**Kick-off memo: three-tailed swimming robot**

A research group studies how fish-like bodies steer, and shows its work at public pools. It needs a three-tailed swimming robot: a floating hull whose jointed tails drive and turn it, with no propeller near people's hands. We will build five a year.

What it must do:

- Swim at 0.2 m/s in still water, set off in any direction, and turn on the spot.
- Run for half an hour on a charge, at an average of 65 W from its battery.
- Stay within a circle of 1.5 m with all tails straight out.
- Weigh no more than 9 kg without its load, so that one person can lift it out.
- Carry 0.3 kg in plain view on top. The load is a figure or an instrument with a base of up to 65 x 40 mm. With it aboard, the robot may heel 5 degrees at most in calm water, and its deck stays dry.
- Be watertight to 1 m (IP68) in chlorinated fresh water. Damage to one tail must not let water into the hull.
- Charge without being opened. The group's chargers give 12.6 V and 5 A through an M12 A-coded plug. Its handsets work at 868 MHz.
- Stop when a bystander cuts the drive by hand, without tools, and stop by itself when the radio link is lost.
- Let one technician change a failed joint drive with hand tools.

Cost: aim for 5,000 euros of material and bought parts per robot.

We are a university workshop. There is no money for production tooling, and our machines take no piece larger than 300 mm.

**Design reasoning**

**What the water asks of a joint**

A tail pushes by passing a wave from hull to tip. I plan for ±30 degrees at each joint, up to 0.75 Hz, each joint a quarter beat behind the one before. The peak speed is then 30 x 2π x 0.75 = 141 deg/s. I estimate 2.3 N m at the root's peak and 0.24 m/s of swimming speed; both must be tested. If speed follows frequency, 0.2 m/s needs about 0.63 Hz, and the root's peak falls to 2.3 x (0.63/0.75)² = 1.6 N m.

All hinges stand upright, so weight puts no torque on them. Out of the water it bends the tail instead. A tail of about 1.3 kg, with its weight about 0.21 m out, puts 2.7 N m across the root hinge. A hinge held at one end only would leave that to the servo's output bearing. I hold it at both ends, 52 mm apart, so each end sees about 50 N.

**Three joints, and a motor in each**

From the hull's centre it is 187 mm to the root joint, then 136 mm from joint to joint, and 217 mm from the last joint to the fin's tip. That makes 676 mm, or a circle of 1.35 m. A fourth joint would make it 1.62 m, which breaks the limit. Two joints would carry too little of a wave. The tails stand 120 degrees apart, so no direction is favoured.

I could keep the motors in the hull and pull the joints with cords. At 4.5 N m on a pulley of 25 mm radius, a cord pulls 180 N, and the outer joint's cord has to cross two other moving joints. A servo at each joint needs only wires.

The servo is a standard-size waterproof 12 V one: 4.5 N m at stall, 1.5 N m lasting, 300 deg/s. If speed falls evenly with load, at 12 V it still turns at 147 deg/s under 2.3 N m, against the 141 needed. With drag that grows as speed squared, the lasting load is 0.61 x 2.3 = 1.4 N m. So 0.75 Hz is the root's ceiling on a fresh pack; as the voltage sinks, the beat must slow. The middle and outer joints push less tail and have more in hand, but they get the same servo: nine equal joints need one set of programs and spares.

**Keeping water out of a moving joint**

Nine rotary shaft seals would need nine accurate housings, and each would rub. A moulded bellows needs a tool. I draw a bought silicone gaiter over the whole joint and clamp its 64 mm cuffs onto 66 mm tubes, so no shaft passes through a wall.

A slack sleeve would be pinched by screw heads and yoke, so each joint gets a smooth printed ball, 74 mm across, under it. The ball also carries stops at ±83 degrees, beyond the controller's ±80, ±75 and ±60. At the stop the tubes' rims are still more than 5 mm apart.

**Bones inside a thin skin**

The load runs from servo to cradle, through a link block into the yoke, and on to the next horn. Cradle, block and yoke are milled from 6061 aluminium; two M4 screws and two dowels join each set. With stall torque in the yoke's upper arm, the section through the horn's screw holes sees 4,500 / 148 = 30 MPa. Swimming gives 16 MPa; tripled for the holes' notch, that is still half of 6061's fatigue strength of about 97 MPa. The idler bearing floats 0.5 mm in the lower arm, so the horn alone sets the yoke's height.

The turned tube is only skin, with a 2 mm wall, because the tails have to carry themselves in the water. Six sealing screws hold it to the block. A turned cap with an O-ring closes each tail. The fin is a clear polyester film between two laser-cut aluminium frames.

**A hull that can be printed and still seals**

At five a year a mould for the hull can't be paid for. Tub and lid are sintered from PA12; the lid's flange, 260 mm across, fits our machines. Sintered nylon is porous and not flat enough for an O-ring, so the seal faces are milled and two-pack paint shuts the pores. Steel sleeves in the lid carry the screws' preload onto the inserts' flanges, so the nylon doesn't creep under it.

A relief valve opens at 0.2 bar. Taking the tub's 5 mm floor as a loosely held disc, that gives 1.27 x 0.02 x 113² / 5² = 13 MPa, which PA12 bears: sintered, it breaks at about 45 MPa.

The tub is 236 mm across, so 10 mm of draught carries 0.44 kg, and the load sinks the hull by 7 mm at most. Battery and steel keel plate lie at the bottom. The load stands in an open pocket, in a recess of 74 x 44 mm. The pocket's floor is a hatch for service, and a coaming round the opening keeps drips off the boards.

Each tail starts at a turned stub, screwed on from outside against a face O-ring. Its through screws have bonded seals. The harness and the root servo's lead each pass a gland as loose cores, with a hole for each core, because inside a common sheath water could creep past the seal. A torn sleeve floods the tail, and the water should stop there.

**Power, wires and the stop**

The charger's 12.6 V suits three lithium cells. Half an hour at 65 W is 32.5 Wh. A 5 Ah pack holds 55 Wh; with four fifths of it used, it lasts 41 minutes. The charge socket puts two 4 A pins on each pole, so 5 A is within its rating.

Nine stalled servos draw 36 A, behind a 40 A fuse. Each tail has one branch for the root servo and one for the harness to the other two. The harness is five loose, fine-stranded cores. At the root and middle joints it is held on both sides and crosses in a free loop 88 mm long, so it flexes and doesn't slide. No harness crosses the outer joint, because that servo stands on the middle link.

The stop is a red tag with a magnet, on a small deck behind the pocket. Pull it off and a reed switch opens the servo supply. The controller also drops that supply on loss of radio, a leak, a stall or a low battery.

**From the root outward**

I fit the servo to its cradle with the ear screws loose, and tighten them while a spare yoke on horn and idler pin holds both on one axis. Cradle and stub go onto the tub. Then, link by link: tie the harness, fit the ball, thread the harness through, hang the bare link on its joint, and drive the idler pin and horn screws. On the two inner links the tube slides over afterwards; the end link comes with its tube on. The sleeve is drawn on last. Fins, keel, battery, boards and lid follow.

To change a servo, the technician takes the tail apart from its tip down to that joint, with screwdrivers, hexagon keys and a pin extractor, and cuts and renews the cable ties. The extractor is needed because the harness's plug doesn't pass through the ball. The root servo has a plug on its cradle, so the lead through the stub stays put.

**Check against the memo**

- 0.2 m/s, any direction, turning on the spot: to be tested. The estimate is 0.24 m/s at 0.75 Hz.
- Half an hour at 65 W: met by calculation, 41 minutes. The 65 W itself is to be measured.
- Circle of 1.5 m: met, 1.35 m.
- 9 kg: about 8 kg by estimate; to be weighed.
- Load: the base fits. Heel is estimated at 4 degrees at most, with the flange 20 mm clear of the water; to be tested with 0.3 kg.
- IP68 to 1 m: to be tested. Each tail has an air-test port in its cap, and the hull has one in its hatch.
- Chlorinated water: not shown. Bare aluminium touches stainless screws, so tubes, stubs, caps and fin strips need anodising, which isn't in the model yet, and a soak test.
- Damaged tail: the stub is sealed round every screw and core, and no cable passes it in a sheath. Water can still creep between a core's strands, so each core needs a solder or resin block, still to be drawn; to be tested with a flooded tail before the robot is used.
- Charger and closed hull: met. Handset: the radio is at 868 MHz; its range is to be tested.
- Stop by hand and on loss of radio: both provided; to be proved on the first robot.
- Drive change with hand tools: met on the links, counting the pin extractor. At a root, to be tested: the servo's rear screws lie 2 mm inside the stub's rim, so the stub may have to come off first.
- Five a year, no production tooling, no piece over 300 mm: met; the largest is 260 mm.
- 5,000 euros: not costed; a priced parts list must come before release. Bought servos and gaiters, nine equal joints and the absence of moulds serve it.

Some weak spots stay open. The root servo has almost no margin at 0.75 Hz; if the measured torque is above my estimate, it needs a slower beat or a stronger servo. One tear floods a whole tail, and how the robot then floats is untried; I must work it out first. The pocket has no drain and must be sponged out before the hatch is lifted; the group has to say whether that will do. The aerial's tip lies just below the tails' axes, and so below the waterline; it must move up under the lid. The fins end less than 3 mm above the hull's bottom, so on a bench a sagging tail may touch; the hull needs a stand.

design.py (build123d, millimetres) builds the pieces and their assembly, and ends with product, the parts list, where each made piece names the folder of its shop programs. Its other words: bodies: what moves as one, the first standing still; joins: how the copies of a body hold; joints: a tree, each at 0 in the pose drawn; cables: drawn only; order: each copy with the way it comes from, and how far; show: about six seconds of the product at work; slings: cloth or cord fast to two bodies; yearly: how many are made in a year; spec: the ratings, loads, sizes and flows of such a product; drives: what moves each axis; tools: tool points with their payload; balances: it walks, flies, swims or balances. Part 1 of 3:

FILE: design.py
"""Three-tailed swimming robot: a round hull and three tails, each of three sleeved servo joints and a fishtail fin."""
import math

from build123d import *


# ---- Skeleton. Heights of the hull's pieces count from the plane of the tails' axes.
AXIS_Z = 80  # that plane above the hull's bottom
ROOT = 187  # hull centre to a root joint
PITCH = 136  # joint to joint
TAILS = {"A": 330, "B": 210, "C": 90}  # headings
POSE = {"A": (-68, -55, 2), "B": (-57, -41, -1), "C": (-65, -52, -3)}  # root, middle and outer joint, from straight
LIMITS = (80, 75, 60)

# ---- Fasteners: thread: (pitch, clearance hole, hole for a heat-set insert)
THREAD = {3: (0.5, 3.4, 4), 4: (0.7, 4.5, 5.6)}
INSERT_L, INSERT_FLANGE = {3: 5, 4: 6}, {3: (5.5, 0.6), 4: (7.1, 0.8)}  # each insert's flange lies flush, and what is screwed down bears on it
LIMITER_HOLE, LIMITER_PRESS = {3: 4.5, 4: 6}, 0.05  # steel sleeves in lid and hatch take the screws' preload from head to insert
LOOSE = 5  # M4's clearance hole where a printed piece is in the joint
PRINT_PLAY = 0.7  # a side, between two printed and painted pieces
LEAD_IN = 0.5
DOWEL_D, DOWEL_DRILL, DOWEL_PRESS, DOWEL_SLIP = 4, 3.8, 3.99, 4.03  # ISO 2338 pins, and their reamed holes
DOWEL_OUT, DOWEL_IN = 5, 7  # a pin stands out of its piece, and a short one sits in the stub

# ---- Tub
FLANGE_D, FLANGE_T, PARTING_Z = 260, 6, 40
TUB_D, TUB_WALL, BOWL_R, MOUTH_D = 236, 5, 42, 216  # wall, bowl and mouth
LID_SCREWS, LID_PCD = 10, 245
LID_BOLTS = [tuple(Vector(LID_PCD / 2, 0).rotate(Axis.Z, 360 / LID_SCREWS * k))[:2] for k in range(LID_SCREWS)]
LID_RING, LID_CORD, LID_GROOVE_W, LID_GROOVE_DEPTH = 222, 3, 4, 2.3  # O-ring 222 x 3
PAD_D, PAD_IN, PAD_OUT, PAD_RIM, SPOT_D = 74, 111, 119, 2, 60  # pad for a stub
PAD_PLAY, PAD_SLOT = 0.2, (50, 18)  # the slot passes a tail's glands and plugs
CLOCK_AT, CLOCK_HOLE = (0, 22.5), 4.2  # the pin that sets a stub upright
NUT_RING_D, NUT_RING_T = 58, 6  # takes a stub's screws, and spreads their pull over the pad at 5 MPa
RING_PEGS, RING_PEG, RING_PEG_HOLE = [(0, 14), (0, -14)], (4, 4), 4.6
KEEPER_W, KEEPER_OUT, KEEPER_Z, KEEPER_SLOT = 48, 127, (-26, 20), (30, 3)  # strap keeper on the front
POST_XY, POST_D, KEEL_Z = (144, 84), 12, -69  # posts for the keel plate

# ---- Lid and hatch
STEP_D, STEP_H, DOME_Z, LID_WALL, SPIGOT_H = 222, 5, 70, 4, 3
STEP_BLEND, FLANGE_BLEND, POCKET_BLEND = 2.5, 2, 1
POCKET, POCKET_Y, POCKET_WALL, POCKET_TOP = (105, 75), 20, 3, 77
POCKET_SLOT, POCKET_SLOT_X, POCKET_SLOT_Z = (9, 1.5), 40, 73
LEDGE_Z, LEDGE_T, OPENING, COAMING = 29, 8, (62, 33), 2  # the hatch is for service only; the coaming keeps drips out
GASKET_W, GASKET_T, GASKET_GRIP = 3, 3, 0.2  # it is stretched over the coaming, which holds it in place
REBATE_W, REBATE_DEPTH = 4.6, 2.3  # the hatch's rebate, from the coaming outward: 23% of squeeze
HATCH, HATCH_T, RECESS, RECESS_DEPTH = tuple(side - 2 * (POCKET_WALL + PRINT_PLAY) for side in POCKET), 7, (74, 44), 2
RECESS_Z = HATCH_T - RECESS_DEPTH
HATCH_SCREWS = [(x, y) for x in (-44, 0, 44) for y in (-29, 0, 29) if x or y]
TEST_PORT, TEST_BOSS_Z = (17, 5), -4  # its thread also lifts the hatch

# ---- Deck on the lid, behind the pocket and clear of the payload: stop key, charge socket and relief valve
DECK, DECK_AT, DECK_R, DECK_Z, DECK_T, DECK_WALL = (53, 58), (-5, 75), 11, 66, 4, 3
KEY_AT, KEY_D, KEY_T, KEY_SEAT = (-17, 92), 12, 2, 1.5  # the magnet
TAG_D, TAG_T, TAG_BLADE, TAG_EYE_Z = 16, 3.3, (3, 22), 16  # its tag, with a blade for finger and thumb and an eye for the lanyard
KEY_WASHER, REED = (12, 6.4, 1.6), (23, 14, 6)  # the key clings to this steel washer through the deck
REED_AT = (KEY_AT[0] + KEY_WASHER[0] / 2 + 1 + REED[0] / 2, KEY_AT[1] - 0.5)  # one end toward the magnet, so that the field runs along the blades
CHARGE_AT, CHARGE_THREAD, CHARGE_FLANGE, CHARGE_TAIL, CHARGE_MOUTH, CHARGE_NUT = (-15, 72), 16, (20, 4), 15, (12, 9), (19, 3)  # M12 A-coded socket, M16 x 1.5 through the deck
VALVE_AT, VALVE_THREAD, VALVE_HEX, VALVE_TAIL, VALVE_NUT = (8, 72), 12, (17, 5), 10, (15, 3)  # M12 x 1.5
DECK_PLAY, SOCKET_CAP, TETHER_D = 0.4, (15, 6), 1.5

# ---- Link tube, sleeve and clamp
TUBE_D, BORE, TUBE_L = 66, 62, 70
COLLAR_D, COLLAR_W, COLLAR_PITCH = 71, 3, 40
BEAD_H, BEAD_W = 0.5, 2  # keeps the sleeve on
FLAT_DEPTH, FLAT_W, SCREW_PITCH, SINK_D, BLOCK_SINK_D = 0.4, 12, 10.5, 6, 4
TUBE_SCREWS = (-SCREW_PITCH, 0, SCREW_PITCH)
MID = PITCH / 2
GAP = MID - TUBE_L / 2  # joint axis to a tube's end
FLAT_Z, FLAT_L = TUBE_D / 2 - FLAT_DEPTH, COLLAR_PITCH - COLLAR_W - 3
BAND_W, BAND_T, SQUEEZE = 10, 0.7, 0.2
BAND_TAIL, RACK_PITCH = 60, 4  # degrees
BAND_AT = MID - (COLLAR_PITCH + COLLAR_W + BAND_W) / 2  # from the joint axis: cuff and clamp lie against the collar
SLEEVE_T, GRIP, BULGE, FOLD, FOLDS = 1, 0.15, 9.5, 4.5, 2.4  # GRIP: the stretched cuff presses on the tube
WORMS = {"A": (150, -160, -110, -100, 15, -65), "B": (-70, -25, 130, -35, 60, -110), "C": (140, -50, -5, -5, -40, -15)}  # each clamp's screw, from the top

# ---- Servo: standard size, 25-tooth spline, ear holes 49.5 x 10. Its output is the origin
SERVO_L, SERVO_W, SERVO_NOSE, SERVO_UP, SERVO_DOWN = 40.4, 20, 10.1, 10, 26.7
EARS_L, EAR_T, EAR_PITCH, EAR_HOLE = 54.5, 2.5, (49.5, 10), 4.4
SERVO_MID = SERVO_NOSE - SERVO_L / 2
EAR_HOLES = [(SERVO_MID + x * EAR_PITCH[0] / 2, y * EAR_PITCH[1] / 2) for x in (-1, 1) for y in (-1, 1)]
SERVO_COLLAR, SPLINE_D, SPLINE_TOP = 11.6, 5.9, 15.4
HORN_D, HORN_T, HORN_TOP, HORN_PCD = 20, 3, 17, 14
HORN_HOLES = [(HORN_PCD / 2 * math.cos(math.radians(a)), HORN_PCD / 2 * math.sin(math.radians(a))) for a in range(45, 360, 90)]

# ---- Joint frame
YOKE_W, YOKE_T, YOKE_WEB, YOKE_SPAN, YOKE_PILOT = SERVO_W, 3, 7, 52, 6.2
EAR_Z = YOKE_SPAN / 2 - HORN_TOP
LEAD_Z = EAR_Z - SERVO_DOWN + 4
BEARING_BORE, BEARING_D, BEARING_W, BEARING_FLANGE, BEARING_LIP, INNER_RING_D = 4, 10, 4, 11.6, 0.8, 5.8  # MF104ZZ
BEARING_SEAT, BEARING_FLOAT = BEARING_D + 0.02, 0.5  # the horn alone sets the yoke's height: the idler's outer ring slides in its seat
BLOCK_L, BLOCK_W, SPINE_W, BLOCK_SLOPE, BLOCK_FILLET, BLOCK_PLAY = 30, 18, 8, (4, 12), 9, 0.1  # a slim web: the tails must float
BACK = MID - BLOCK_L / 2  # joint axis to the cradle's back, and to the yoke's
TIES, DOWELS = [(0, 14), (0, -14)], [(0, 7), (0, -7)]  # y, z of the screws that tie yoke, block and cradle, and of the pins that centre them
CRADLE_FRONT, CRADLE_LUG, CRADLE_TOP, SERVO_PLAY, CORNER_R = 20, 12, 19, 0.3, 3.5
CRADLE_BOTTOM, CRADLE_FLOOR = BEARING_LIP + BEARING_FLOAT - YOKE_SPAN / 2, EAR_Z - SERVO_DOWN - SERVO_PLAY
LEAD_SLOT_H, LEAD_SLOT_DEPTH = 7, 12.5
RING_RELIEF_D, RING_RELIEF_DEPTH = 14, 0.5
# The idler's shoulder screw: thread, shank's diameter and length, whole length, head, and the thread's relief
PIN_PILOT, SLOT = 1, (1, 1)
IDLER_PIN = (3, 3.98, BEARING_W + PIN_PILOT, 10, (6, 2.5), (2.3, 1.5))
PIN_SEAT = PIN_PILOT + 0.3
TAPPED = {"ear": 11, "tie": 14, "tube": 8.5, "board": 7, "cap": 9.5, "knuckle": 6}  # depths of thread
PROBE, PROBE_X = (16, 8, 5), -42  # leak probe under each cradle, 1.3 off the tube's floor

# ---- Harness: five loose high-flex cores in thin ETFE, with no sheath
CORES = [(1.6, "red", 0.8, -0.15), (1.6, "black", -0.8, -0.15), (1, "white", 0, -1.2), (1, "blue", 0.5, 1.15), (1, "yellow", -0.5, 1.15)]  # diameter, colour and place in the bundle, from pin 1 on
ROOT_CORES = [(1.4, "red", 0, 1.2), (1.4, "black", 0, -0.2), (1, "white", -0.5, -1.3), (1, "yellow", 0.5, -1.3)]  # the lead to a root servo's plug: no sheath here either, for water could creep inside it
HARNESS_D, LEAD_D, PROBE_LEAD_D = 3.5, 3, 1.5  # the harness's bundle, a servo's own lead, and a probe's
HARNESS_Y, HARNESS_Z = (SERVO_W + HARNESS_D) / 2, -19  # where it is tied to a servo
TIE_X, TIE_STRAP, TIE_HEAD, TIE_SLOT = -16, (2.5, 1), (4.7, 5, 3.6), (3.1, 2)
# It lies still in a tunnel of the knuckle and in a guide on the yoke, and stands free between the two in a loop of one length
TUNNEL_D, TUNNEL_WALL, FLARE_L, FLARE = 4.4, 1.2, 2, 0.4
TUNNEL_OUT = TUNNEL_D / 2 + TUNNEL_WALL
TUNNEL_AT, TUNNEL_R, TUNNEL_STRAIGHT, TUNNEL_TURN = (16, 15), 11, 6, 40  # round the cradle's front, to its closed side
GUIDE_AT, GUIDE_Z, GUIDE_HEADING, GUIDE_R = (20, 1), 21.6, 65, 26
GUIDE_TURNS = {"tunnel": 37, "tie": 46, "tongue": 55, "free": 61}  # degrees along its arc
GUIDE_SCREW_X, GUIDE_PEG_X, GUIDE_PEG, GUIDE_FOOT, GUIDE_SINK_D = 29, 38.5, (3, 2.5), (17, 9), 6.7  # ISO 10642 head
LOOP_L = 88  # it touches nothing, and bends no tighter than ten cores' diameters, from limit to limit
LOOP_SHAPE = [((-9, -33, -27), (10, -39, 2)), ((-2, -44, -17), (-2, -38, 26)), ((4, -39, 5), (-15, -21, 29))]  # its curve's handles on cradle and yoke: right limit, straight, left limit

# ---- Knuckle: a smooth ball on each cradle. It keeps the sleeve off the joint and off the harness's loop, and stops the yoke
KNUCKLE_R, KNUCKLE_WALL, KNUCKLE_BACK, KNUCKLE_PLAY, RIM_R = 37, 1.6, -24, 0.3, 0.6
STOP, STOP_BACK, ARM_PLAY, ARM_RELIEF = 83, -14, 0.7, 16  # at the stop the tubes' rims are still 5 apart
WINDOW_BACK, WINDOW_SKEW = -9, 9  # the guide's way is wider on its own side
KNUCKLE_BOSS_D, CHEEKS = 11, (9, 25, 6)  # the screw's boss, and the fork that it holds astride the cradle
KNUCKLE_SCREW_Z, KNUCKLE_GRIP, KNUCKLE_ACCESS, POLE_HOLES = 3, 3, 6.5, (21, 8)

# ---- Stub
STUB_L = ROOT - GAP - PAD_OUT
STUB_SEAT = ROOT - BACK - PAD_OUT  # back face to the cradle's seat
STUB_SQUARE = (31, 31)  # four screws, driven from outside past the cradle
STUB_RING, STUB_CORD, STUB_GROOVE_W, STUB_GROOVE_DEPTH = 54, 3, 4, 2.3  # O-ring 54 x 3
HEAD_BORE, HEAD_DEPTH = 8, 5.5
BONDED_SEAL = (7, 4.1, 1)  # under each screw through the stub: a flooded tail doesn't flood the hull
GLAND_Y, GLAND_THREAD, GLAND_PITCH, GLAND_HEX, GLAND_H, GLAND_TAIL = 16, 12, 1.5, (14, 4.6), 19, 15  # M12 gland, whose long thread lines the hole: the harness wears, and can be drawn out. The root servo's lead has its own at -GLAND_Y
GLAND_BORE, GLAND_SEAL_L, GLAND_SPREAD = 7, 8, 1.5  # its seal has a hole for each core, further apart than they lie in the bundle
INLINE_X = -42  # the root servo's plug begins here, on the cradle's side

# ---- End cap and fin. x counts from the cap's outer face
CAP_LIP, CAP_PLAY, LIP_GAP = 2, 0.08, 0.3
CAP_L = CAP_LIP + LIP_GAP + TUBE_L / 2 - BLOCK_L / 2
CAP_T, PEDESTAL_D, PEDESTAL_W = 9, 38, 12  # a disc on a pedestal
CAP_GROOVE_X, CORD, GROOVE_W, GROOVE_DEPTH = -7, 2.5, 3.3, 2  # O-ring 58 x 2.5
TAIL_PORT = (14, -18)  # a tail is leak-tested here, and shut with its sleeves full of air
CAP_X = MID + BLOCK_L / 2 + CAP_L
FIN_L, FIN_H, FIN_ROOT, FIN_BELLY, FIN_NOTCH = 113, 156, 52, (55, 59), 90
FRAME_T, FILM_T, RIB_W, ROOT_BAR, EDGE_BAR = 1.5, 0.5, 12, 13, 20
FIN_FACE = FRAME_T + FILM_T / 2
TAB_L, TAB_T, STRIP_T = 11, 5, 2  # the fin is clamped between the cap's tab and a strip
FIN_SCREWS = [(TAB_L / 2, z) for z in (-17, 0, 17)]

# ---- Inside the hull and links
KEEL, KEEL_T, KEEL_PAD_T = (164, 104), 3, 2
BATTERY, STRAP_X, STRAP_W, STRAP_T = (145, 49, 26), 35, 20, 1.5
PILLAR, STANDOFF = (4, 7, 35, 8, 8), (3, 5.5, 6, 6, 4.5)  # thread, across flats, length, stud, depth tapped
TRAY_RIM, TRAY_T = 7, 3  # the tray ends close round its screws, and so passes the glands and their cables by 15
BOARD_T, BOARD_R, BOARD_HOLE = 1.6, 2, 3.2
KEEL_TOP = KEEL_Z + KEEL_T
BATTERY_Z = KEEL_TOP + KEEL_PAD_T
TRAY_Z = KEEL_TOP + PILLAR[2]
BOARD_Z = TRAY_Z + TRAY_T + STANDOFF[2]
POWER, POWER_Y, POWER_HOLES = (128, 68), 24, (120, 60)
CONTROL, CONTROL_Y, CONTROL_HOLES = (104, 52), -42, (96, 44)
LINK_BOARD, LINK_BOARD_X, SPACER_L = (44, 50), MID - 4, 3  # a link board's y is the link's -z
LINK_BOARD_HOLES = [MID + x - LINK_BOARD_X for x in (-SCREW_PITCH, SCREW_PITCH)]
LEAK_BOARD, LEAK_Y = (30, 16), -64
# Mated connectors: (width, thickness, length from the board or from the socket's back)
CONNECTOR = {"harness": (18.6, 5.6, 18), "servo": (15.6, 5.6, 18), "battery": (15.6, 8, 24), "signal": (42.4, 5.8, 10), "sensor": (7.4, 5.8, 10), "leak": (8, 5, 9), "charge": (10.2, 5.2, 18), "inline": (15.6, 5.6, 24)}
# What each pin of a Micro-Fit plug carries, from pin 1 on. Every lead is wired pin for pin, whichever way its sockets face
PINS = {"harness": ("V+", "GND", "PULSE", "NEXT", "LEAK"), "servo": ("V+", "GND", "PULSE", "LEAK")}
SIGNALS = ["+5V", "GND", "RUN", "VSENSE", "LEAK", *(f"PWM_{tail}{k}" for tail in "BCA" for k in (2, 3, 1)), "SDA", "SCL"]  # the lead between the hull's boards
# Where the sockets stand on the boards
TAIL_X = {"A": 37, "B": -37, "C": 0}
POWER_SOCKETS = {"harness": (-9.3, 25), "servo": (9.2, 25), "battery": (-48, -20), "signal": (22, -26), "reed": (56, -17), "charge": (-6, -29)}
CONTROL_SOCKETS = {"signal": (22, 20), "attitude": (-26, -16.5), "antenna": (40, -12), "leak": (0, -20)}
LINK_SOCKETS = {"in": ("harness", 7, -14, -1), "out": ("harness", 9, -14, 1), "servo": ("servo", 9, 12, 1)}  # kind, x of its back, y, and the way it faces
PEG_D, PEG_X, PEG_Y = 3, 5.3, {"harness": 3.85, "servo": 2.35}  # the side-entry sockets' locating pegs
PLUG_NOTCH = (16, 20)  # a link board's corner is cut away under the incoming plug's grip: Micro-Fit 43650 has its pegs within 10.16 of the edge
MAIN_FUSE, FUSE_PEG = (-35, -10), 2.4
XT60_PITCH, XT60_PIN, XT30_PITCH, XT30_PIN, XH_PITCH, MICRO_FIT_PITCH, AERIAL_HOLE = 7.2, 4.5, 5, 1.8, 2.5, 3, 1.6
LEAK_SOCKET = (0, -3)

UP = (Align.CENTER, Align.CENTER, Align.MIN)
DOWN = (Align.CENTER, Align.CENTER, Align.MAX)


def grid(size):
    return [(x * size[0] / 2, y * size[1] / 2) for x in (-1, 1) for y in (-1, 1)]


def insert_hole(d):
    """A hole for a flanged heat-set insert below the current locations."""
    Cylinder(THREAD[d][2] / 2, INSERT_L[d] + 1, align=DOWN, mode=Mode.SUBTRACT)
    Cylinder(INSERT_FLANGE[d][0] / 2, INSERT_FLANGE[d][1], align=DOWN, mode=Mode.SUBTRACT)


def round_coaming(out):
    """The outline of the lid's coaming, grown by out."""
    with BuildSketch() as outline:
        RectangleRounded(*[side + 2 * (COAMING + out) for side in OPENING], 2 * COAMING + out)
    return outline.sketch


# ================================================================ Hull
def make_tub():
    under = PARTING_Z - FLANGE_T
    outer, inner, floor = TUB_D / 2, TUB_D / 2 - TUB_WALL, TUB_WALL - AXIS_Z
    with BuildPart() as tub:
        with BuildSketch(Plane.XZ) as shell:
            Polygon((0, -AXIS_Z), (outer, -AXIS_Z), (outer, under), (FLANGE_D / 2, under), (FLANGE_D / 2, PARTING_Z), (0, PARTING_Z), align=None)
            fillet(shell.vertices().group_by(Axis.Y)[0].sort_by(Axis.X)[-1], BOWL_R)
            fillet(shell.vertices().group_by(Axis.X)[-1].sort_by(Axis.Y)[0], 2)
        revolve(axis=Axis.Z)
        with BuildSketch(Plane.XY.offset(KEEPER_Z[0])):  # strap keeper
            with Locations((0, -KEEPER_OUT + 10)):
                RectangleRounded(KEEPER_W, 20, 2)
            with Locations((0, -KEEPER_OUT + 2 + KEEPER_SLOT[1] / 2)):
                Rectangle(*KEEPER_SLOT, mode=Mode.SUBTRACT)
        extrude(amount=KEEPER_Z[1] - KEEPER_Z[0])
        with BuildSketch(Plane.XZ) as room:
            Polygon((0, floor), (inner, floor), (inner, under - 5), (MOUTH_D / 2, under), (MOUTH_D / 2, PARTING_Z - 1), (MOUTH_D / 2 + 1, PARTING_Z), (0, PARTING_Z), align=None)
            fillet(room.vertices().group_by(Axis.Y)[0].sort_by(Axis.X)[-1], BOWL_R - TUB_WALL)
            with Locations((LID_RING / 2, PARTING_Z)):  # groove for the lid's O-ring
                Rectangle(LID_GROOVE_W, LID_GROOVE_DEPTH, align=(Align.MIN, Align.MAX))
        revolve(axis=Axis.Z, mode=Mode.SUBTRACT)
        for heading in TAILS.values():  # a pad for each stub
            pad = Plane.YZ.rotated((0, 0, heading))
            with Locations(pad.offset(PAD_IN)):
                Cylinder(PAD_D / 2, PAD_OUT + PAD_RIM - PAD_IN, align=UP)
                Cylinder(SPOT_D / 2, 10, align=DOWN, mode=Mode.SUBTRACT)
                with Locations(*RING_PEGS):
                    Cylinder(RING_PEG[0] / 2, RING_PEG[1], align=DOWN)
            with Locations(pad.offset(PAD_OUT)):
                Cylinder(TUBE_D / 2 + PAD_PLAY, PAD_RIM, align=UP, mode=Mode.SUBTRACT)
                with Locations((0, 0, PAD_RIM)):
                    Cone(TUBE_D / 2 + PAD_PLAY, TUBE_D / 2 + PAD_PLAY + LEAD_IN, LEAD_IN, align=DOWN, mode=Mode.SUBTRACT)
                with Locations(*grid(STUB_SQUARE)):
                    Cylinder(LOOSE / 2, PAD_OUT - PAD_IN, align=DOWN, mode=Mode.SUBTRACT)
                with Locations(CLOCK_AT):
                    Cylinder(CLOCK_HOLE / 2, DOWEL_OUT + LEAD_IN, align=DOWN, mode=Mode.SUBTRACT)
            with BuildSketch(pad.offset(PAD_IN)):
                SlotOverall(*PAD_SLOT)
            extrude(amount=PAD_OUT - PAD_IN, mode=Mode.SUBTRACT)
        with Locations(*[(x, y, KEEL_Z) for x, y in grid(POST_XY)]):
            Cylinder(POST_D / 2, KEEL_Z - floor + 1, align=DOWN)
            insert_hole(4)
        with Locations((0, 0, PARTING_Z)), Locations(*LID_BOLTS):
            insert_hole(4)
    return tub.part


def make_nut_ring():
    with BuildPart() as ring:
        with BuildSketch():
            Circle(NUT_RING_D / 2)
            SlotOverall(*PAD_SLOT, mode=Mode.SUBTRACT)
            with Locations(*grid(STUB_SQUARE)):
                Circle(2, mode=Mode.SUBTRACT)  # M4
            with Locations(*RING_PEGS):
                Circle(RING_PEG_HOLE / 2, mode=Mode.SUBTRACT)
        extrude(amount=NUT_RING_T)
    return ring.part


def make_lid():
    top, spigot = PARTING_Z + FLANGE_T, MOUTH_D / 2 - PRINT_PLAY
    inside = spigot - 3
    dome_r = ((STEP_D / 2) ** 2 + (DOME_Z - top - STEP_H) ** 2) / (2 * (DOME_Z - top - STEP_H))
    ceiling = DOME_Z - dome_r + math.sqrt((dome_r - LID_WALL) ** 2 - inside**2)
    rim, coaming = PARTING_Z - SPIGOT_H, round_coaming(0)
    with BuildPart() as lid:
        with BuildSketch(Plane.XZ) as shell:
            with BuildLine():
                Polyline((0, DOME_Z), (0, rim), (spigot - 1, rim), (spigot, rim + 1), (spigot, PARTING_Z), (FLANGE_D / 2, PARTING_Z), (FLANGE_D / 2, top), (STEP_D / 2, top), (STEP_D / 2, top + STEP_H))
                RadiusArc((STEP_D / 2, top + STEP_H), (0, DOME_Z), -dome_r)
            make_face()
            fillet([v for v in shell.vertices() if abs(v.X - STEP_D / 2) < 0.1], STEP_BLEND)
            fillet(shell.vertices().group_by(Axis.X)[-1].sort_by(Axis.Y)[-1], FLANGE_BLEND)
        revolve(axis=Axis.Z)
        deck = Plane.XY.shift_origin((*DECK_AT, 0))
        with BuildSketch(deck.offset(DECK_Z)):
            RectangleRounded(*DECK, DECK_R)
        extrude(amount=top - DECK_Z)
        with BuildSketch(Plane.XZ):  # the room under the dome
            with BuildLine():
                Polyline((0, DOME_Z - LID_WALL), (0, rim), (inside, rim), (inside, ceiling))
                RadiusArc((0, DOME_Z - LID_WALL), (inside, ceiling), dome_r - LID_WALL)
            make_face()
        revolve(axis=Axis.Z, mode=Mode.SUBTRACT)
        with BuildSketch(deck.offset(DECK_Z - DECK_T)):
            RectangleRounded(DECK[0] - 2 * DECK_WALL, DECK[1] - 2 * DECK_WALL, DECK_R - DECK_WALL)
        extrude(amount=top - DECK_Z, mode=Mode.SUBTRACT)
        for at, d, depth in ((CHARGE_AT, CHARGE_THREAD + DECK_PLAY, DECK_T), (VALVE_AT, VALVE_THREAD + DECK_PLAY, DECK_T), (KEY_AT, TAG_D + 2 * PRINT_PLAY, KEY_SEAT)):
            with Locations((*at, DECK_Z)):
                Cylinder(d / 2, depth, align=DOWN, mode=Mode.SUBTRACT)
        pocket = Plane.XY.shift_origin((0, POCKET_Y, 0))
        with BuildSketch(pocket.offset(LEDGE_Z - LEDGE_T)):
            RectangleRounded(*POCKET, POCKET_WALL + 1)
        extrude(amount=POCKET_TOP - LEDGE_Z + LEDGE_T)
        with BuildSketch(pocket.offset(LEDGE_Z)):
            RectangleRounded(POCKET[0] - 2 * POCKET_WALL, POCKET[1] - 2 * POCKET_WALL, 1)
        extrude(amount=POCKET_TOP - LEDGE_Z, mode=Mode.SUBTRACT)
        fillet(lid.faces().sort_by(Axis.Z)[-1].outer_wire().edges(), POCKET_BLEND)
        with BuildSketch(pocket.offset(LEDGE_Z)):
            add(coaming)
        extrude(amount=COAMING)
        with BuildSketch(pocket.offset(LEDGE_Z + COAMING)):
            RectangleRounded(*OPENING, COAMING)
        extrude(amount=-LEDGE_T - COAMING, mode=Mode.SUBTRACT)
        with Locations(pocket.offset(LEDGE_Z)), Locations(*HATCH_SCREWS):
            insert_hole(3)
        with Locations(pocket.offset(POCKET_SLOT_Z)), GridLocations(2 * POCKET_SLOT_X, 0, 2, 1):
            Box(POCKET_SLOT[0], POCKET[1] + 2, POCKET_SLOT[1], mode=Mode.SUBTRACT)
        with Locations((0, 0, top)), Locations(*LID_BOLTS):
            Cylinder(LIMITER_HOLE[4] / 2, FLANGE_T, align=DOWN, mode=Mode.SUBTRACT)
    return lid.part


def make_hatch():
    rebate = round_coaming(REBATE_W)
    with BuildPart() as hatch:
        with BuildSketch():
            RectangleRounded(*HATCH, 2)
            with Locations(*HATCH_SCREWS):
                Circle(LIMITER_HOLE[3] / 2, mode=Mode.SUBTRACT)
        extrude(amount=HATCH_T)
        with BuildSketch(Plane.XY.offset(RECESS_Z)):
            RectangleRounded(*RECESS, 1)
        extrude(amount=RECESS_DEPTH, mode=Mode.SUBTRACT)
        with BuildSketch():  # it closes over gasket and coaming
            add(rebate)
        extrude(amount=REBATE_DEPTH, mode=Mode.SUBTRACT)
        with Locations(Pos(*TEST_PORT, TEST_BOSS_Z) * Rot(180, 0, 0)):  # the plug seals in its countersink, outside the insert
            Cylinder(4.5, RECESS_Z - TEST_BOSS_Z, align=DOWN)
            insert_hole(3)
        with Locations((*TEST_PORT, RECESS_Z)):
            CounterSinkHole(THREAD[3][1] / 2, SINK_D / 2, RECESS_Z, 90)
    return hatch.part


def make_key_tag():
    with BuildPart() as tag:
        with BuildSketch(Plane.YZ) as blade:
            Rectangle(TAG_D - 1, TAG_BLADE[1], align=(Align.CENTER, Align.MIN))
            fillet(blade.vertices().group_by(Axis.Y)[-1], 6)
            with Locations((0, TAG_EYE_Z)):
                Circle(2.5, mode=Mode.SUBTRACT)
        extrude(amount=TAG_BLADE[0] / 2, both=True)
        Cylinder(TAG_D / 2, TAG_T, align=UP)
        Cylinder(KEY_D / 2 + 0.3, KEY_T, align=UP, mode=Mode.SUBTRACT)
    return tag.part


def make_hatch_gasket():
    outer, inner = round_coaming(GASKET_W - GASKET_GRIP), round_coaming(-GASKET_GRIP)
    with BuildPart() as gasket:
        with BuildSketch():
            add(outer)
            add(inner, mode=Mode.SUBTRACT)
        extrude(amount=GASKET_T)
    return gasket.part


def make_keel_plate():
    with BuildPart() as keel:
        with BuildSketch():
            RectangleRounded(*KEEL, 10)
            with Locations(*grid(POST_XY)):
                Circle(LOOSE / 2, mode=Mode.SUBTRACT)
            with Locations(*grid((2 * STRAP_X, BATTERY[1] + 2))):
                SlotOverall(STRAP_W + 6, 4, mode=Mode.SUBTRACT)
        extrude(amount=KEEL_T)
    return keel.part


def make_keel_pad():
    with BuildPart() as pad:
        with BuildSketch():
            RectangleRounded(*BATTERY[:2], 3)
        extrude(amount=KEEL_PAD_T)
    return pad.part


def board_posts():
    return [(x, y + POWER_Y) for x, y in grid(POWER_HOLES)] + [(x, y + CONTROL_Y) for x, y in grid(CONTROL_HOLES)]


def make_tray():
    with BuildPart() as tray:
        with BuildSketch() as outline:
            for y, holes in ((0, POST_XY), (POWER_Y, POWER_HOLES), (CONTROL_Y, CONTROL_HOLES)):
                with Locations((0, y)):
                    Rectangle(*[side + 2 * TRAY_RIM for side in holes])
            fillet(outline.vertices(), TRAY_RIM - 2)
            with Locations(*grid(POST_XY)):
                Circle(LOOSE / 2, mode=Mode.SUBTRACT)
            with Locations(*board_posts()):
                Circle(THREAD[3][1] / 2, mode=Mode.SUBTRACT)
        extrude(amount=TRAY_T)
    return tray.part


def bare_board(size, holes, pegs=(), notch=None):
    with BuildPart() as board:
        with BuildSketch() as outline:
            Rectangle(*size)
            if notch:
                with Locations((-size[0] / 2, -size[1] / 2)):
                    Rectangle(*notch, align=(Align.MIN, Align.MIN), mode=Mode.SUBTRACT)
            fillet(outline.vertices(), BOARD_R)
            for at, d in [(at, BOARD_HOLE) for at in holes] + list(pegs):
                with Locations(at):
                    Circle(d / 2, mode=Mode.SUBTRACT)
        extrude(amount=BOARD_T)
    return board.part


def make_power_board():
    sockets = ((POWER_SOCKETS["battery"], XT60_PITCH, XT60_PIN), (POWER_SOCKETS["charge"], XT30_PITCH, XT30_PIN))
    return bare_board(POWER, grid(POWER_HOLES), [((x + side * pitch / 2, y), pin) for (x, y), pitch, pin in sockets for side in (-1, 1)] + [(MAIN_FUSE, FUSE_PEG)])


def make_controller_board():
    return bare_board(CONTROL, grid(CONTROL_HOLES), [(CONTROL_SOCKETS["antenna"], AERIAL_HOLE)])


def make_link_board():
    pegs = [((x + faces * PEG_X, y + side * PEG_Y[kind]), PEG_D) for kind, x, y, faces in LINK_SOCKETS.values() for side in (-1, 1)]
    return bare_board(LINK_BOARD, [(x, 0) for x in LINK_BOARD_HOLES], pegs, PLUG_NOTCH)


def make_leak_board():
    return bare_board(LEAK_BOARD, [])


# ================================================================ Tails: x runs along the tail, z is up
def tap_hole(d, depth):
    """A blind tapped hole below the current locations: the thread, and the tap drill 3 pitches deeper."""
    pitch = THREAD[d][0]
    Cylinder(d / 2, depth, align=DOWN, mode=Mode.SUBTRACT)
    Cylinder((d - pitch) / 2, depth + 3 * pitch, align=DOWN, mode=Mode.SUBTRACT)


def dowel_hole(d, depth):
    """A blind reamed hole below the current locations for a pin that goes in by depth; the drill goes deeper."""
    Cylinder(d / 2, depth + LEAD_IN, align=DOWN, mode=Mode.SUBTRACT)
    Cylinder(DOWEL_DRILL / 2, depth + 3 * LEAD_IN, align=DOWN, mode=Mode.SUBTRACT)


def sleeve_seat(end):
    """Outline (x, radius) of a tube's end at x = end: collar, seat for the sleeve, bead, and the bore's lead-in."""
    r, collar = TUBE_D / 2, end - TUBE_L / 2 + COLLAR_PITCH / 2
    near, far = collar - COLLAR_W / 2, collar + COLLAR_W / 2
    return [(near, r), (near, COLLAR_D / 2 - LEAD_IN), (near + LEAD_IN, COLLAR_D / 2), (far - LEAD_IN, COLLAR_D / 2), (far, COLLAR_D / 2 - LEAD_IN), (far, r),
            (end - BEAD_W - BEAD_H, r), (end - BEAD_W, r + BEAD_H), (end - LEAD_IN, r + BEAD_H), (end, r), (end, BORE / 2 + LEAD_IN), (end - 2 * LEAD_IN, BORE / 2)]


def make_link_tube():
    half = sleeve_seat(TUBE_L / 2)
    with BuildPart() as tube:
        with BuildSketch():
            Polygon(*[(-x, r) for x, r in half], *reversed(half), align=None)
        revolve(axis=Axis.X)
        for side in (Plane.XY, Plane.XY.rotated((180, 0, 0))):
            with BuildSketch(side.offset(FLAT_Z)):
                SlotOverall(FLAT_L, FLAT_W)
            extrude(amount=2 * FLAT_DEPTH, mode=Mode.SUBTRACT)
            with Locations(side.offset(FLAT_Z)), Locations(*[(x, 0) for x in TUBE_SCREWS]):
                CounterSinkHole(THREAD[3][1] / 2, SINK_D / 2, 4, 90)
    return tube.part


def make_stub():
    back = Plane.YZ.rotated((0, 0, 180))
    with BuildPart() as stub:
        with BuildSketch():
            Polygon((STUB_SEAT, 0), (STUB_SEAT, BORE / 2), *reversed(sleeve_seat(STUB_L)), (LEAD_IN, TUBE_D / 2), (0, TUBE_D / 2 - LEAD_IN), (0, 0), align=None)
            with Locations((0, (STUB_RING + STUB_CORD) / 2)):  # groove for the face seal
                Rectangle(STUB_GROOVE_DEPTH, STUB_GROOVE_W, align=(Align.MIN, Align.CENTER), mode=Mode.SUBTRACT)
        revolve(axis=Axis.X)
        with Locations(Plane.YZ.offset(STUB_SEAT)):
            with Locations(*DOWELS):
                dowel_hole(DOWEL_PRESS, DOWEL_IN)
            with Locations(*grid(STUB_SQUARE)):
                Hole(THREAD[4][1] / 2, STUB_SEAT)
        with Locations(back):
            with Locations(CLOCK_AT):
                dowel_hole(DOWEL_PRESS, DOWEL_IN)
            with Locations(*TIES):
                CounterBoreHole(THREAD[4][1] / 2, HEAD_BORE / 2, HEAD_DEPTH, STUB_SEAT)
            with Locations((-GLAND_Y, 0), (GLAND_Y, 0)):
                Hole(GLAND_THREAD / 2, STUB_SEAT)
    return stub.part


def block_outline():
    """The block seen along the tail: a spine between the tube's two rows of screws, swelling where yoke and cradle bear."""
    quarter = [(BLOCK_W / 2, BLOCK_SLOPE[0]), (SPINE_W / 2, BLOCK_SLOPE[1]), (SPINE_W / 2, BORE)]
    half = [(y, -z) for y, z in reversed(quarter)] + quarter
    with BuildSketch() as section:
        Polygon(*half, *[(-y, -z) for y, z in half], align=None)
        fillet([v for v in section.vertices() if abs(v.Y) == BLOCK_SLOPE[1]], BLOCK_FILLET)
        Circle((BORE - BLOCK_PLAY) / 2, mode=Mode.INTERSECT)
    return section.sketch


def make_link_block():
    outline = block_outline()
    with BuildPart() as block:
        with BuildSketch(Plane.YZ):
            add(outline)
        extrude(amount=BLOCK_L / 2, both=True)
        chamfer([e for k in (0, -1) for e in block.edges().group_by(Axis.X)[k]], LEAD_IN)
        for places, d in ((TIES, THREAD[4][1]), (DOWELS, DOWEL_PRESS)):
            with Locations(Plane.YZ), Locations(*places):
                Cylinder(d / 2, BLOCK_L, mode=Mode.SUBTRACT)
        for side in (Plane.XY, Plane.XY.rotated((180, 0, 0))):
            with Locations(side.offset((BORE - BLOCK_PLAY) / 2)), Locations(*[(x, 0) for x in TUBE_SCREWS]):
                tap_hole(3, TAPPED["tube"])
                CounterSinkHole(1.5, BLOCK_SINK_D / 2, 1, 90)  # clears the screw's cone, so that it seats in the tube
        with Locations(Plane.XY.rotated((-90, 0, 0)).offset(BLOCK_W / 2)), Locations(*[(LINK_BOARD_X + x - MID, 0) for x in LINK_BOARD_HOLES]):
            tap_hole(3, TAPPED["board"])
    return block.part


def cradle_outline():
    """The cradle seen from the side, with a relief at each corner of the servo's bed."""
    rear, front = SERVO_NOSE - SERVO_L - SERVO_PLAY, SERVO_NOSE + SERVO_PLAY
    lug = CRADLE_LUG - BACK
    with BuildSketch() as side:
        Polygon((-BACK, CRADLE_BOTTOM), (CRADLE_FRONT, CRADLE_BOTTOM), (CRADLE_FRONT, EAR_Z), (front, EAR_Z), (front, CRADLE_FLOOR), (rear, CRADLE_FLOOR),
                (rear, EAR_Z), (lug, EAR_Z), (lug, CRADLE_TOP), (-BACK, CRADLE_TOP), align=None)
        fillet([v for v in side.vertices() if (v.X, v.Y) in ((lug, EAR_Z), (lug, CRADLE_TOP), (CRADLE_FRONT, CRADLE_BOTTOM))], CORNER_R)
        with Locations((rear, CRADLE_FLOOR + CORNER_R), (front, CRADLE_FLOOR + CORNER_R)):
            Circle(CORNER_R, mode=Mode.SUBTRACT)
    return side.sketch


def make_servo_cradle():
    outline = cradle_outline()
    with BuildPart() as cradle:
        with BuildSketch(Plane.XZ):
            add(outline)
        extrude(amount=SERVO_W / 2, both=True)
        with Locations((SERVO_NOSE, SERVO_W / 2, CRADLE_FLOOR)):  # way out for the servo's lead
            Box(CRADLE_FRONT, LEAD_SLOT_DEPTH, LEAD_SLOT_H, align=(Align.MIN, Align.MAX, Align.MIN), mode=Mode.SUBTRACT)
        with Locations(*[(x, y, EAR_Z) for x, y in EAR_HOLES]):
            tap_hole(4, TAPPED["ear"])
        with Locations(Plane.YZ.rotated((0, 0, 180)).offset(BACK)):
            with Locations(*TIES):
                tap_hole(4, TAPPED["tie"])
            with Locations(*DOWELS):
                dowel_hole(DOWEL_SLIP, DOWEL_OUT)
        with Locations(Plane.YZ.offset(CRADLE_FRONT)), Locations((0, KNUCKLE_SCREW_Z)):
            tap_hole(3, TAPPED["knuckle"])
        with BuildSketch(Plane.XY.offset(CRADLE_BOTTOM)):  # only the bearing's inner ring touches
            Circle(RING_RELIEF_D / 2)
            Circle(INNER_RING_D / 2, mode=Mode.SUBTRACT)
        extrude(amount=RING_RELIEF_DEPTH, mode=Mode.SUBTRACT)
        with Locations(Plane.XY.rotated((180, 0, 0)).offset(-CRADLE_BOTTOM)):
            CounterBoreHole(1.5, BEARING_BORE / 2, PIN_SEAT, CRADLE_FLOOR - CRADLE_BOTTOM)
    return cradle.part


def yoke_outline():
    """The yoke seen from the side, with a lead-in at each arm's tip."""
    inner, tip, web = YOKE_SPAN / 2, -YOKE_W / 2, BACK - YOKE_WEB
    half = [(BACK, inner + YOKE_T), (tip, inner + YOKE_T), (tip, inner + LEAD_IN), (tip + 2, inner), (web, inner)]
    with BuildSketch() as side:
        Polygon(*half, *[(x, -z) for x, z in reversed(half)], align=None)
        fillet([v for v in side.vertices() if v.X >= web], CORNER_R)
    return side.sketch


def make_yoke():
    high, outline = YOKE_SPAN / 2 + YOKE_T, yoke_outline()
    with BuildPart() as yoke:
        with BuildSketch(Plane.XZ):
            add(outline)
        extrude(amount=YOKE_W / 2, both=True)
        with BuildSketch():  # round ends of the arms
            with Locations((BACK, 0)):
                SlotCenterToCenter(2 * BACK, YOKE_W)
        extrude(amount=high + 1, both=True, mode=Mode.INTERSECT)
        with Locations((0, 0, high)):
            Hole(YOKE_PILOT / 2, YOKE_T)
            with Locations(*HORN_HOLES):
                Hole(THREAD[3][1] / 2, YOKE_T)
            with Locations((GUIDE_PEG_X, 0)):
                Hole(THREAD[3][1] / 2, YOKE_T)
            with Locations((GUIDE_SCREW_X, 0)):
                CounterSinkHole(THREAD[3][1] / 2, GUIDE_SINK_D / 2, YOKE_T, 90)
        with Locations((0, 0, -YOKE_SPAN / 2)):
            Hole(BEARING_SEAT / 2, YOKE_T)
        for places, d in ((TIES, THREAD[4][1]), (DOWELS, DOWEL_SLIP)):
            with Locations(Plane.YZ.offset(BACK)), Locations(*places):
                Hole(d / 2, YOKE_WEB)
    return yoke.part


def make_idler_pin():
    """Its slotted head lies below z = 0."""
    d, shank, shoulder, length, head, neck = IDLER_PIN
    r, high = head[0] / 2, head[1]
    with BuildPart() as screw:
        with BuildSketch(Plane.XZ):
            Polygon((0, -high), (r - 0.3, -high), (r, 0.3 - high), (r, 0), (shank / 2, 0), (shank / 2, shoulder - 0.3), (shank / 2 - 0.3, shoulder),
                    (neck[0] / 2, shoulder), (neck[0] / 2, shoulder + neck[1]), (d / 2, shoulder + neck[1]), (d / 2, length - 0.4), (d / 2 - 0.4, length), (0, length), align=None)
        revolve(axis=Axis.Z)
        with Locations((0, 0, -high)):
            Box(2 * head[0], *SLOT, align=UP, mode=Mode.SUBTRACT)
    return screw.part


def tunnel_line():
    """The harness's way through the knuckle."""
    with BuildLine() as line:
        first = JernArc((*TUNNEL_AT, HARNESS_Z), (1, 0), TUNNEL_R, -90)
        straight = Line(first @ 1, first @ 1 + (0, -TUNNEL_STRAIGHT))
        JernArc(straight @ 1, (0, -1), TUNNEL_R, -TUNNEL_TURN)
    return line.wire()


def guide_line(to):
    """The harness's way along the guide, from its mouth on."""
    with BuildLine() as line:
        JernArc((*GUIDE_AT, GUIDE_Z), Vector(1, 0).rotate(Axis.Z, GUIDE_HEADING), GUIDE_R, -GUIDE_TURNS[to])
    return line.edge()


def facing(line, u):
    """The place at u along a level line, with x along it."""
    return Plane(line @ u, line % u, (0, 0, 1)).location


def bore_tunnel(line, *mouths):
    """Bores the harness's way along a line; it flares beyond the ends named, 0 and 1."""
    with BuildSketch(facing(line, 0) * Plane.YZ.location) as section:
        Circle(TUNNEL_D / 2)
    sweep(section.sketch, line, mode=Mode.SUBTRACT)
    for end in mouths:
        with Locations(facing(line, end) * Rot(0, 180 * end - 90, 0)):
            Cone(TUNNEL_D / 2, TUNNEL_D / 2 + FLARE, FLARE_L, align=UP, mode=Mode.SUBTRACT)


def make_harness_guide():
    """It hangs under the yoke's upper arm, and has a tongue for the harness's tie."""
    line, tongue, arm = guide_line("tunnel"), guide_line("tongue"), YOKE_SPAN / 2
    under, foot = Plane.XY.offset(GUIDE_Z - TUNNEL_OUT), (GUIDE_SCREW_X - GUIDE_FOOT[1] / 2 + GUIDE_FOOT[0] / 2, 0)
    with BuildPart() as guide:
        with BuildSketch(facing(line, 0) * Plane.YZ.location):
            RectangleRounded(2 * TUNNEL_OUT, 2 * TUNNEL_OUT, 1)
        section = guide.pending_faces[0]
        sweep(path=line)
        extrude(section, amount=-FLARE_L)
        with BuildSketch(under):  # web
            Polygon(*[tuple(line @ u)[:2] for u in (0.8, 0.4, 0.1)], (GUIDE_SCREW_X, 0), foot, align=None)
        extrude(amount=2 * TUNNEL_OUT)
        with BuildSketch(under), Locations(foot):
            RectangleRounded(*GUIDE_FOOT, 2)
        extrude(amount=arm - under.origin.Z)
        with BuildSketch(facing(tongue, 0) * Plane.YZ.location), Locations((0, -TUNNEL_OUT)):
            Rectangle(HARNESS_D, TUNNEL_OUT - HARNESS_D / 2, align=(Align.CENTER, Align.MIN))
        sweep(path=tongue)
        with Locations(tongue @ 1 - (0, 0, TUNNEL_OUT)):  # keeps the tie on
            Cylinder(HARNESS_D / 2 + TIE_STRAP[1], TUNNEL_OUT - HARNESS_D / 2, align=UP)
        bore_tunnel(line, 0)
        with Locations((GUIDE_PEG_X, 0, arm)):
            Cylinder(GUIDE_PEG[0] / 2, GUIDE_PEG[1], align=UP)
        chamfer(guide.edges().group_by(Axis.Z)[-1], LEAD_IN)
        with Locations((GUIDE_SCREW_X, 0, arm)):
            insert_hole(3)
    return guide.part

def make_knuckle():
    inner, side, across = KNUCKLE_R - KNUCKLE_WALL, SERVO_W / 2 + KNUCKLE_PLAY, 3 * KNUCKLE_R
    arm = YOKE_SPAN / 2 + YOKE_T + ARM_PLAY
    slots = ((YOKE_SPAN / 2 - ARM_PLAY, arm), (-arm, CRADLE_BOTTOM + ARM_PLAY))  # the lower one passes the idler bearing too
    line = tunnel_line()
    forward = (Align.MIN, Align.CENTER, Align.MIN)
    with BuildPart() as knuckle:
        for low, high in slots:  # stop lugs
            with Locations((STOP_BACK, 0, low)):
                Box(-STOP_BACK, across, high - low, align=forward)
        with Locations((0, 0, slots[1][1])):  # floor: it hugs the cradle, and parts the loop from the lower arm
            Box(across, across, KNUCKLE_WALL, align=UP)
        with BuildSketch(Plane.XY.offset(slots[1][1])):  # the tunnel's block, square to its two mouths
            mouth = [tuple((facing(line, 1) * Pos(FLARE_L, y)).position)[:2] for y in (-side, KNUCKLE_R)]
            Polygon((TUNNEL_AT[0] - FLARE_L, KNUCKLE_R), (TUNNEL_AT[0] - FLARE_L, 0), *mouth, (KNUCKLE_R, KNUCKLE_R), align=None)
        extrude(amount=HARNESS_Z + TUNNEL_OUT - slots[1][1])
        with Locations(Plane.YZ.offset(CRADLE_FRONT)), Locations((0, KNUCKLE_SCREW_Z)):
            Cylinder(KNUCKLE_BOSS_D / 2, KNUCKLE_R, align=UP)
        with Locations((CRADLE_FRONT + KNUCKLE_GRIP, 0, KNUCKLE_SCREW_Z + KNUCKLE_BOSS_D / 2)):
            Box(*CHEEKS, align=(Align.MAX, Align.CENTER, Align.MAX))
        Sphere(KNUCKLE_R - KNUCKLE_WALL / 2, mode=Mode.INTERSECT)
        with BuildSketch(Plane.XZ):  # the ball
            Circle(KNUCKLE_R)
            Circle(inner, mode=Mode.SUBTRACT)
            split(bisect_by=Plane.YZ, keep=Keep.BOTTOM)
        revolve(axis=Axis.Z)
        with Locations(Rot(0, 0, WINDOW_SKEW) * Pos(WINDOW_BACK, 0, GUIDE_Z)):  # what the guide sweeps
            Box(across, across, 2 * (TUNNEL_OUT + ARM_PLAY), align=(Align.MIN, Align.CENTER, Align.CENTER), mode=Mode.SUBTRACT)
        bore_tunnel(line, 0, 1)
        edge = [Vector(x, YOKE_W / 2).rotate(Axis.Z, STOP) for x in (0, 2 * KNUCKLE_R)] + [Vector(2 * KNUCKLE_R, 2 * KNUCKLE_R)]
        for low, high in slots:  # what the yoke's arms sweep, from stop to stop
            with BuildSketch(Plane.XY.offset(low)):
                Polygon(*[(p.X, -p.Y) for p in edge], *[(p.X, p.Y) for p in reversed(edge)], align=None)
                Circle(ARM_RELIEF)
            extrude(amount=high - low, mode=Mode.SUBTRACT)
        # It slides over cradle, servo and horn from the front, and over the cable tie at the back
        low, high = CRADLE_BOTTOM - TIE_STRAP[1] - KNUCKLE_PLAY, YOKE_SPAN / 2 + ARM_PLAY
        for front, half in ((CRADLE_FRONT, side), (TIE_X + TIE_STRAP[0], side + HARNESS_D + TIE_STRAP[1])):
            with Locations((front, 0, low)):
                Box(across, 2 * half, high - low, align=(Align.MAX, Align.CENTER, Align.MIN), mode=Mode.SUBTRACT)
        split(bisect_by=Plane.YZ.offset(KNUCKLE_BACK))
        for d, align in zip(POLE_HOLES, (UP, DOWN)):  # for the horn's screws, and for the idler pin
            Cylinder(d / 2, KNUCKLE_R, align=align, mode=Mode.SUBTRACT)
        fillet([e for e in knuckle.edges().filter_by(Plane.XY) if e.length > 30 and (e @ 0.5).length > KNUCKLE_R - 0.01], RIM_R)  # the rims that the sleeve slides over
        with Locations(Plane.YZ.offset(CRADLE_FRONT + KNUCKLE_GRIP)), Locations((0, KNUCKLE_SCREW_Z)):
            Cylinder(KNUCKLE_ACCESS / 2, KNUCKLE_R, align=UP, mode=Mode.SUBTRACT)
            Cylinder(THREAD[3][1] / 2, KNUCKLE_GRIP, align=DOWN, mode=Mode.SUBTRACT)
    return knuckle.part


def make_end_cap():
    r, lip = (BORE - CAP_PLAY) / 2, TUBE_D / 2
    with BuildPart() as cap:
        with BuildSketch():
            Polygon((-CAP_T, 0), (0, 0), (0, lip - LEAD_IN), (-LEAD_IN, lip), (-CAP_LIP, lip), (-CAP_LIP, r), (LEAD_IN - CAP_T, r), (-CAP_T, r - LEAD_IN), align=None)
            with Locations((CAP_GROOVE_X, BORE / 2)):  # groove for the piston seal
                Rectangle(GROOVE_W, 2 * GROOVE_DEPTH, align=(Align.MIN, Align.CENTER), mode=Mode.SUBTRACT)
        revolve(axis=Axis.X)
        with BuildSketch(Plane.YZ.offset(-CAP_L)):  # pedestal
            Circle(PEDESTAL_D / 2)
            Rectangle(PEDESTAL_W, TUBE_D, mode=Mode.INTERSECT)
        extrude(amount=CAP_L - CAP_T)
        with BuildSketch(Plane.YZ):  # tab for the fin
            Circle(FIN_ROOT / 2)
            with Locations((-FIN_FACE - TAB_T / 2, 0)):
                Rectangle(TAB_T, TUBE_D, mode=Mode.INTERSECT)
        extrude(amount=TAB_L)
        with Locations(Plane.YZ.rotated((0, 0, 180)).offset(CAP_L)):
            with Locations(*TIES):
                tap_hole(4, TAPPED["cap"])
            with Locations(*DOWELS):
                dowel_hole(DOWEL_SLIP, DOWEL_OUT)
        with Locations(Plane.YZ), Locations(TAIL_PORT):
            CounterSinkHole(1.5, SINK_D / 2, CAP_T, 90)  # M3
        with Locations(Plane.XZ.offset(FIN_FACE + TAB_T)), Locations(*FIN_SCREWS):
            Hole(1.5, TAB_T)
    return cap.part


def fin_outline(window):
    """The fishtail, x along the tail and y up."""
    root, tip = FIN_ROOT / 2, FIN_H / 2
    with BuildSketch() as fin:
        with BuildLine():
            for way in (1, -1):
                ThreePointArc((0, way * root), (FIN_BELLY[0], way * FIN_BELLY[1]), (FIN_L, way * tip))
            ThreePointArc((FIN_L, tip), (FIN_NOTCH, 0), (FIN_L, -tip))
            Line((0, root), (0, -root))
        make_face()
        fillet(fin.vertices().group_by(Axis.X)[-1], 1.5)
        with Locations(*FIN_SCREWS):
            Circle(THREAD[3][1] / 2, mode=Mode.SUBTRACT)
        if window:
            corner, heel = (FIN_L - EDGE_BAR - 9, tip - RIB_W - 9), root - RIB_W / 2
            with BuildSketch(mode=Mode.SUBTRACT) as pane:
                with BuildLine():
                    for way in (1, -1):
                        ThreePointArc((ROOT_BAR, way * heel), (FIN_BELLY[0], way * (FIN_BELLY[1] - RIB_W - 2)), (corner[0], way * corner[1]))
                    ThreePointArc(corner, (FIN_NOTCH - EDGE_BAR, 0), (corner[0], -corner[1]))
                    Line((ROOT_BAR, heel), (ROOT_BAR, -heel))
                make_face()
                fillet(pane.vertices(), 2)
    return fin.sketch


def make_fin_frame():
    outline = fin_outline(True)
    with BuildPart() as frame:
        extrude(outline, amount=FRAME_T, dir=(0, 0, 1))
    return frame.part


def make_fin_film():
    outline = fin_outline(False)
    with BuildPart() as film:
        extrude(outline, amount=FILM_T, dir=(0, 0, 1))
    return film.part


def make_fin_strip():
    with BuildPart() as strip:
        with BuildSketch():
            with Locations((TAB_L / 2, 0)):
                RectangleRounded(TAB_L - 1, FIN_ROOT, 2)
            with Locations(*FIN_SCREWS):
                Circle(THREAD[3][1] / 2, mode=Mode.SUBTRACT)
        extrude(amount=STRIP_T)
    return strip.part


# ================================================================ Bought pieces
def make_sleeve(bend, hand, phase):
    """A dipped silicone gaiter as it lies over a joint bent by bend degrees: two cuffs, and its wide belly in slanted folds between them."""
    reach, theta, rings, points = BAND_AT - BAND_W / 2, math.radians(bend), 26, 48
    radius = reach / math.tan(theta / 2)

    def section(u, wall):
        """Its section at u, which runs from 0 to 1 between the cuffs."""
        arch = math.sin(math.pi * u) if 0 < u < 1 else 0
        plane = Plane.YZ.rotated((0, 0, bend * u))
        middle = Vector(radius * math.sin(theta * u) - reach, radius * (1 - math.cos(theta * u)), 0)
        middle -= plane.x_dir * reach * math.tan(theta / 4) * arch**1.5  # it drapes over the knuckle
        around = []
        for a in (2 * math.pi * k / points for k in range(points)):
            wave = 2 * math.pi * FOLDS * u + hand * 3 * a + 1.1 * math.sin(2 * a + phase + 4 * u) + 0.5 * math.sin(3 * a - 2 * phase - 5 * u) + phase
            fold = (math.sin(wave) - 0.2 * math.cos(2 * wave)) * (0.85 + 0.3 * math.sin(2 * a - 3 * phase + 6 * u))
            r = TUBE_D / 2 + (wall or -GRIP) * (1 + 0.5 * arch**0.6) + arch**0.6 * (BULGE + FOLD * fold)
            around.append(middle + plane.x_dir * r * math.sin(a) - plane.y_dir * r * math.cos(a))
        around.append(around[0])
        return Wire([Edge.make_spline(around[k:k + points // 4 + 1], parameters=list(range(points // 4 + 1))) for k in range(0, points, points // 4)])

    cuffs = (Vector(-BAND_W, 0, 0), Vector(BAND_W, 0, 0).rotate(Axis.Z, bend))
    faces, rims = [], []
    for wall in (SLEEVE_T, 0):
        bag = [section(k / rings - 0.1 * math.sin(2 * math.pi * k / rings), wall) for k in range(rings + 1)]
        faces += Shell.make_loft(bag).faces()
        faces += [Face.extrude(edge, cuff) for u, cuff in enumerate(cuffs) for edge in section(u, wall).edges()]
        rims.append([section(u, wall).translate(cuff) for u, cuff in enumerate(cuffs)])
    with BuildPart() as sleeve:
        add(Solid(Shell(faces + [Face(outer, [inner]) for outer, inner in zip(*rims)])).fix())
    return sleeve.part


def make_hose_clamp():
    r = TUBE_D / 2 + SLEEVE_T - SQUEEZE
    out = r + BAND_T
    with BuildPart() as clamp:
        with BuildSketch(Plane.YZ):
            Circle(out)
            Circle(r, mode=Mode.SUBTRACT)
            with Locations((0, out - 0.6)):  # saddle of the housing
                Rectangle(16, 2.6, align=(Align.CENTER, Align.MIN))
        extrude(amount=BAND_W / 2, both=True)
        with BuildSketch(Plane.YZ):  # the band's spare end lies on it beyond the housing
            Circle(out + BAND_T)
            Circle(r, mode=Mode.SUBTRACT)
            Polygon((0, 0), (0, 2 * out), Vector(0, 2 * out).rotate(Axis.Z, BAND_TAIL), align=None, mode=Mode.INTERSECT)
        extrude(amount=BAND_W / 2, both=True)
        with BuildSketch(Plane.YZ):  # the rack that the worm runs in, on both sides of the housing
            for radius, start, arc in ((out, -10, 85), (out + BAND_T, 107, BAND_TAIL - 19)):
                with PolarLocations(radius, round(arc / RACK_PITCH), start, arc):
                    Rectangle(BAND_T, 1.1)
        extrude(amount=3, both=True, mode=Mode.SUBTRACT)
        with Locations(Plane.XZ.shift_origin((0, 0, out + 4))):
            Cylinder(4.2, 15)
            Cylinder(2.5, 20)
        with BuildSketch(Plane.XZ.shift_origin((0, 0, out + 4)).offset(-9)):
            RegularPolygon(3.5, 6, major_radius=False)
        extrude(amount=-4)
        with Locations((0, 13, out + 4)):
            Box(1.2, 3, 8, mode=Mode.SUBTRACT)
    return clamp.part


def make_servo_case():
    with BuildPart() as case:
        with BuildSketch(Plane.XY.offset(-SERVO_DOWN)):
            with Locations((SERVO_MID, 0)):
                RectangleRounded(SERVO_L, SERVO_W, 1.5)
        extrude(amount=SERVO_UP + SERVO_DOWN)
        with Locations((SERVO_MID, 0, -12)), GridLocations(0, SERVO_W, 1, 2), Locations(*[(0, 0, 3 * k) for k in range(-2, 3)]):
            Box(SERVO_L, 1.2, 1.4, mode=Mode.SUBTRACT)  # cooling ribs
        with BuildSketch():
            with Locations((SERVO_MID, 0)):
                RectangleRounded(EARS_L, SERVO_W - 1, 1.5)
            with Locations(*EAR_HOLES):
                Circle(EAR_HOLE / 2, mode=Mode.SUBTRACT)
        extrude(amount=EAR_T)
        with BuildSketch(Plane.XY.offset(SERVO_UP)):
            with Locations((-4, 0)):
                SlotCenterToCenter(8, 13)
        extrude(amount=SERVO_COLLAR - SERVO_UP)
        with Locations((0, 0, SERVO_COLLAR)):
            Hole(SPLINE_D / 2 + 0.05, 6)
    return case.part


def make_servo_output():
    with BuildPart() as output:
        with Locations((0, 0, SPLINE_TOP)):
            Cylinder(SPLINE_D / 2, SPLINE_TOP - SERVO_COLLAR + 6, align=DOWN)
            with PolarLocations(SPLINE_D / 2, 25):
                Box(0.5, 0.3, 3.3, align=DOWN, mode=Mode.SUBTRACT)
            Hole(1.5, 6)
    return output.part


def make_servo_horn():
    with BuildPart() as horn:
        with Locations((0, 0, HORN_TOP)):
            Cylinder(HORN_D / 2, HORN_T, align=DOWN)
            Cylinder(4.5, HORN_TOP - SERVO_COLLAR - 0.5, align=DOWN)
            Hole(1.6)
            with Locations(*HORN_HOLES):
                Hole(1.5)
        with BuildSketch(Plane.XY.offset(SPLINE_TOP)):
            Circle(SPLINE_D / 2)
            with PolarLocations(SPLINE_D / 2, 25):
                Rectangle(0.46, 0.26, mode=Mode.SUBTRACT)
        extrude(amount=-4, mode=Mode.SUBTRACT)
    return horn.part


def make_ring(outside, bore, height):
    with BuildPart() as ring:
        Cylinder(outside / 2, height, align=UP)
        Hole(bore / 2)
    return ring.part


def make_bearing_outer():
    with BuildPart() as ring:
        Cylinder(BEARING_D / 2, BEARING_W, align=DOWN)
        Cylinder(BEARING_FLANGE / 2, BEARING_LIP, align=DOWN)
        Hole(INNER_RING_D / 2 + 0.05)
        with Locations((0, 0, 0), (0, 0, -BEARING_W)):  # shields
            Cylinder(4.2, 0.6, mode=Mode.SUBTRACT)
    return ring.part


def make_screw(kind, d, length):
    """ISO 4762 "cap", ISO 7380 "button", ISO 7045 "pan", ISO 7046 "sunk" or ISO 10642 "socket sunk"."""
    across, high = {"cap": {3: (5.5, 3), 4: (7, 4)}, "button": {3: (5.7, 1.65)}, "pan": {3: (5.6, 2.4), 4: (8, 3.1)}, "sunk": {3: (SINK_D, 0)}, "socket sunk": {3: (GUIDE_SINK_D, 0)}}[kind][d]
    with BuildPart() as screw:
        with BuildSketch(Plane.XZ):
            with BuildLine():
                shank = [(0, high), (0, -length), (d * 0.38, -length), (d / 2, d * 0.12 - length)]
                if kind in ("sunk", "socket sunk"):
                    Polyline(*shank, (d / 2, (d - across) / 2), (across / 2, 0), close=True)
                elif kind == "cap":
                    Polyline(*shank, (d / 2, 0), (across / 2, 0), (across / 2, high * 0.9), (across * 0.45, high), close=True)
                else:
                    rim, crown = (across / 2, high * (0.45 if kind == "pan" else 0.15)), (across * (0.3 if kind == "pan" else 0.22), high)
                    Polyline(crown, *shank, (d / 2, 0), (across / 2, 0), rim)
                    RadiusArc(rim, crown, -d)
            make_face()
        revolve(axis=Axis.Z)
        with BuildSketch(Plane.XY.offset(high)):
            if kind in ("cap", "button", "socket sunk"):
                RegularPolygon(d * 0.39 if kind == "cap" else d / 3, 6, major_radius=False)
            else:
                Rectangle(d * 1.05, d * 0.25)
                Rectangle(d * 0.25, d * 1.05)
        extrude(amount=-d * (0.5 if kind == "cap" else 0.33), mode=Mode.SUBTRACT)
    return screw.part


def make_insert(d):
    with BuildPart() as insert:
        Cylinder(THREAD[d][2] / 2, INSERT_L[d], align=DOWN)
        Cylinder(INSERT_FLANGE[d][0] / 2, INSERT_FLANGE[d][1], align=DOWN)
        Hole(d / 2)
    return insert.part
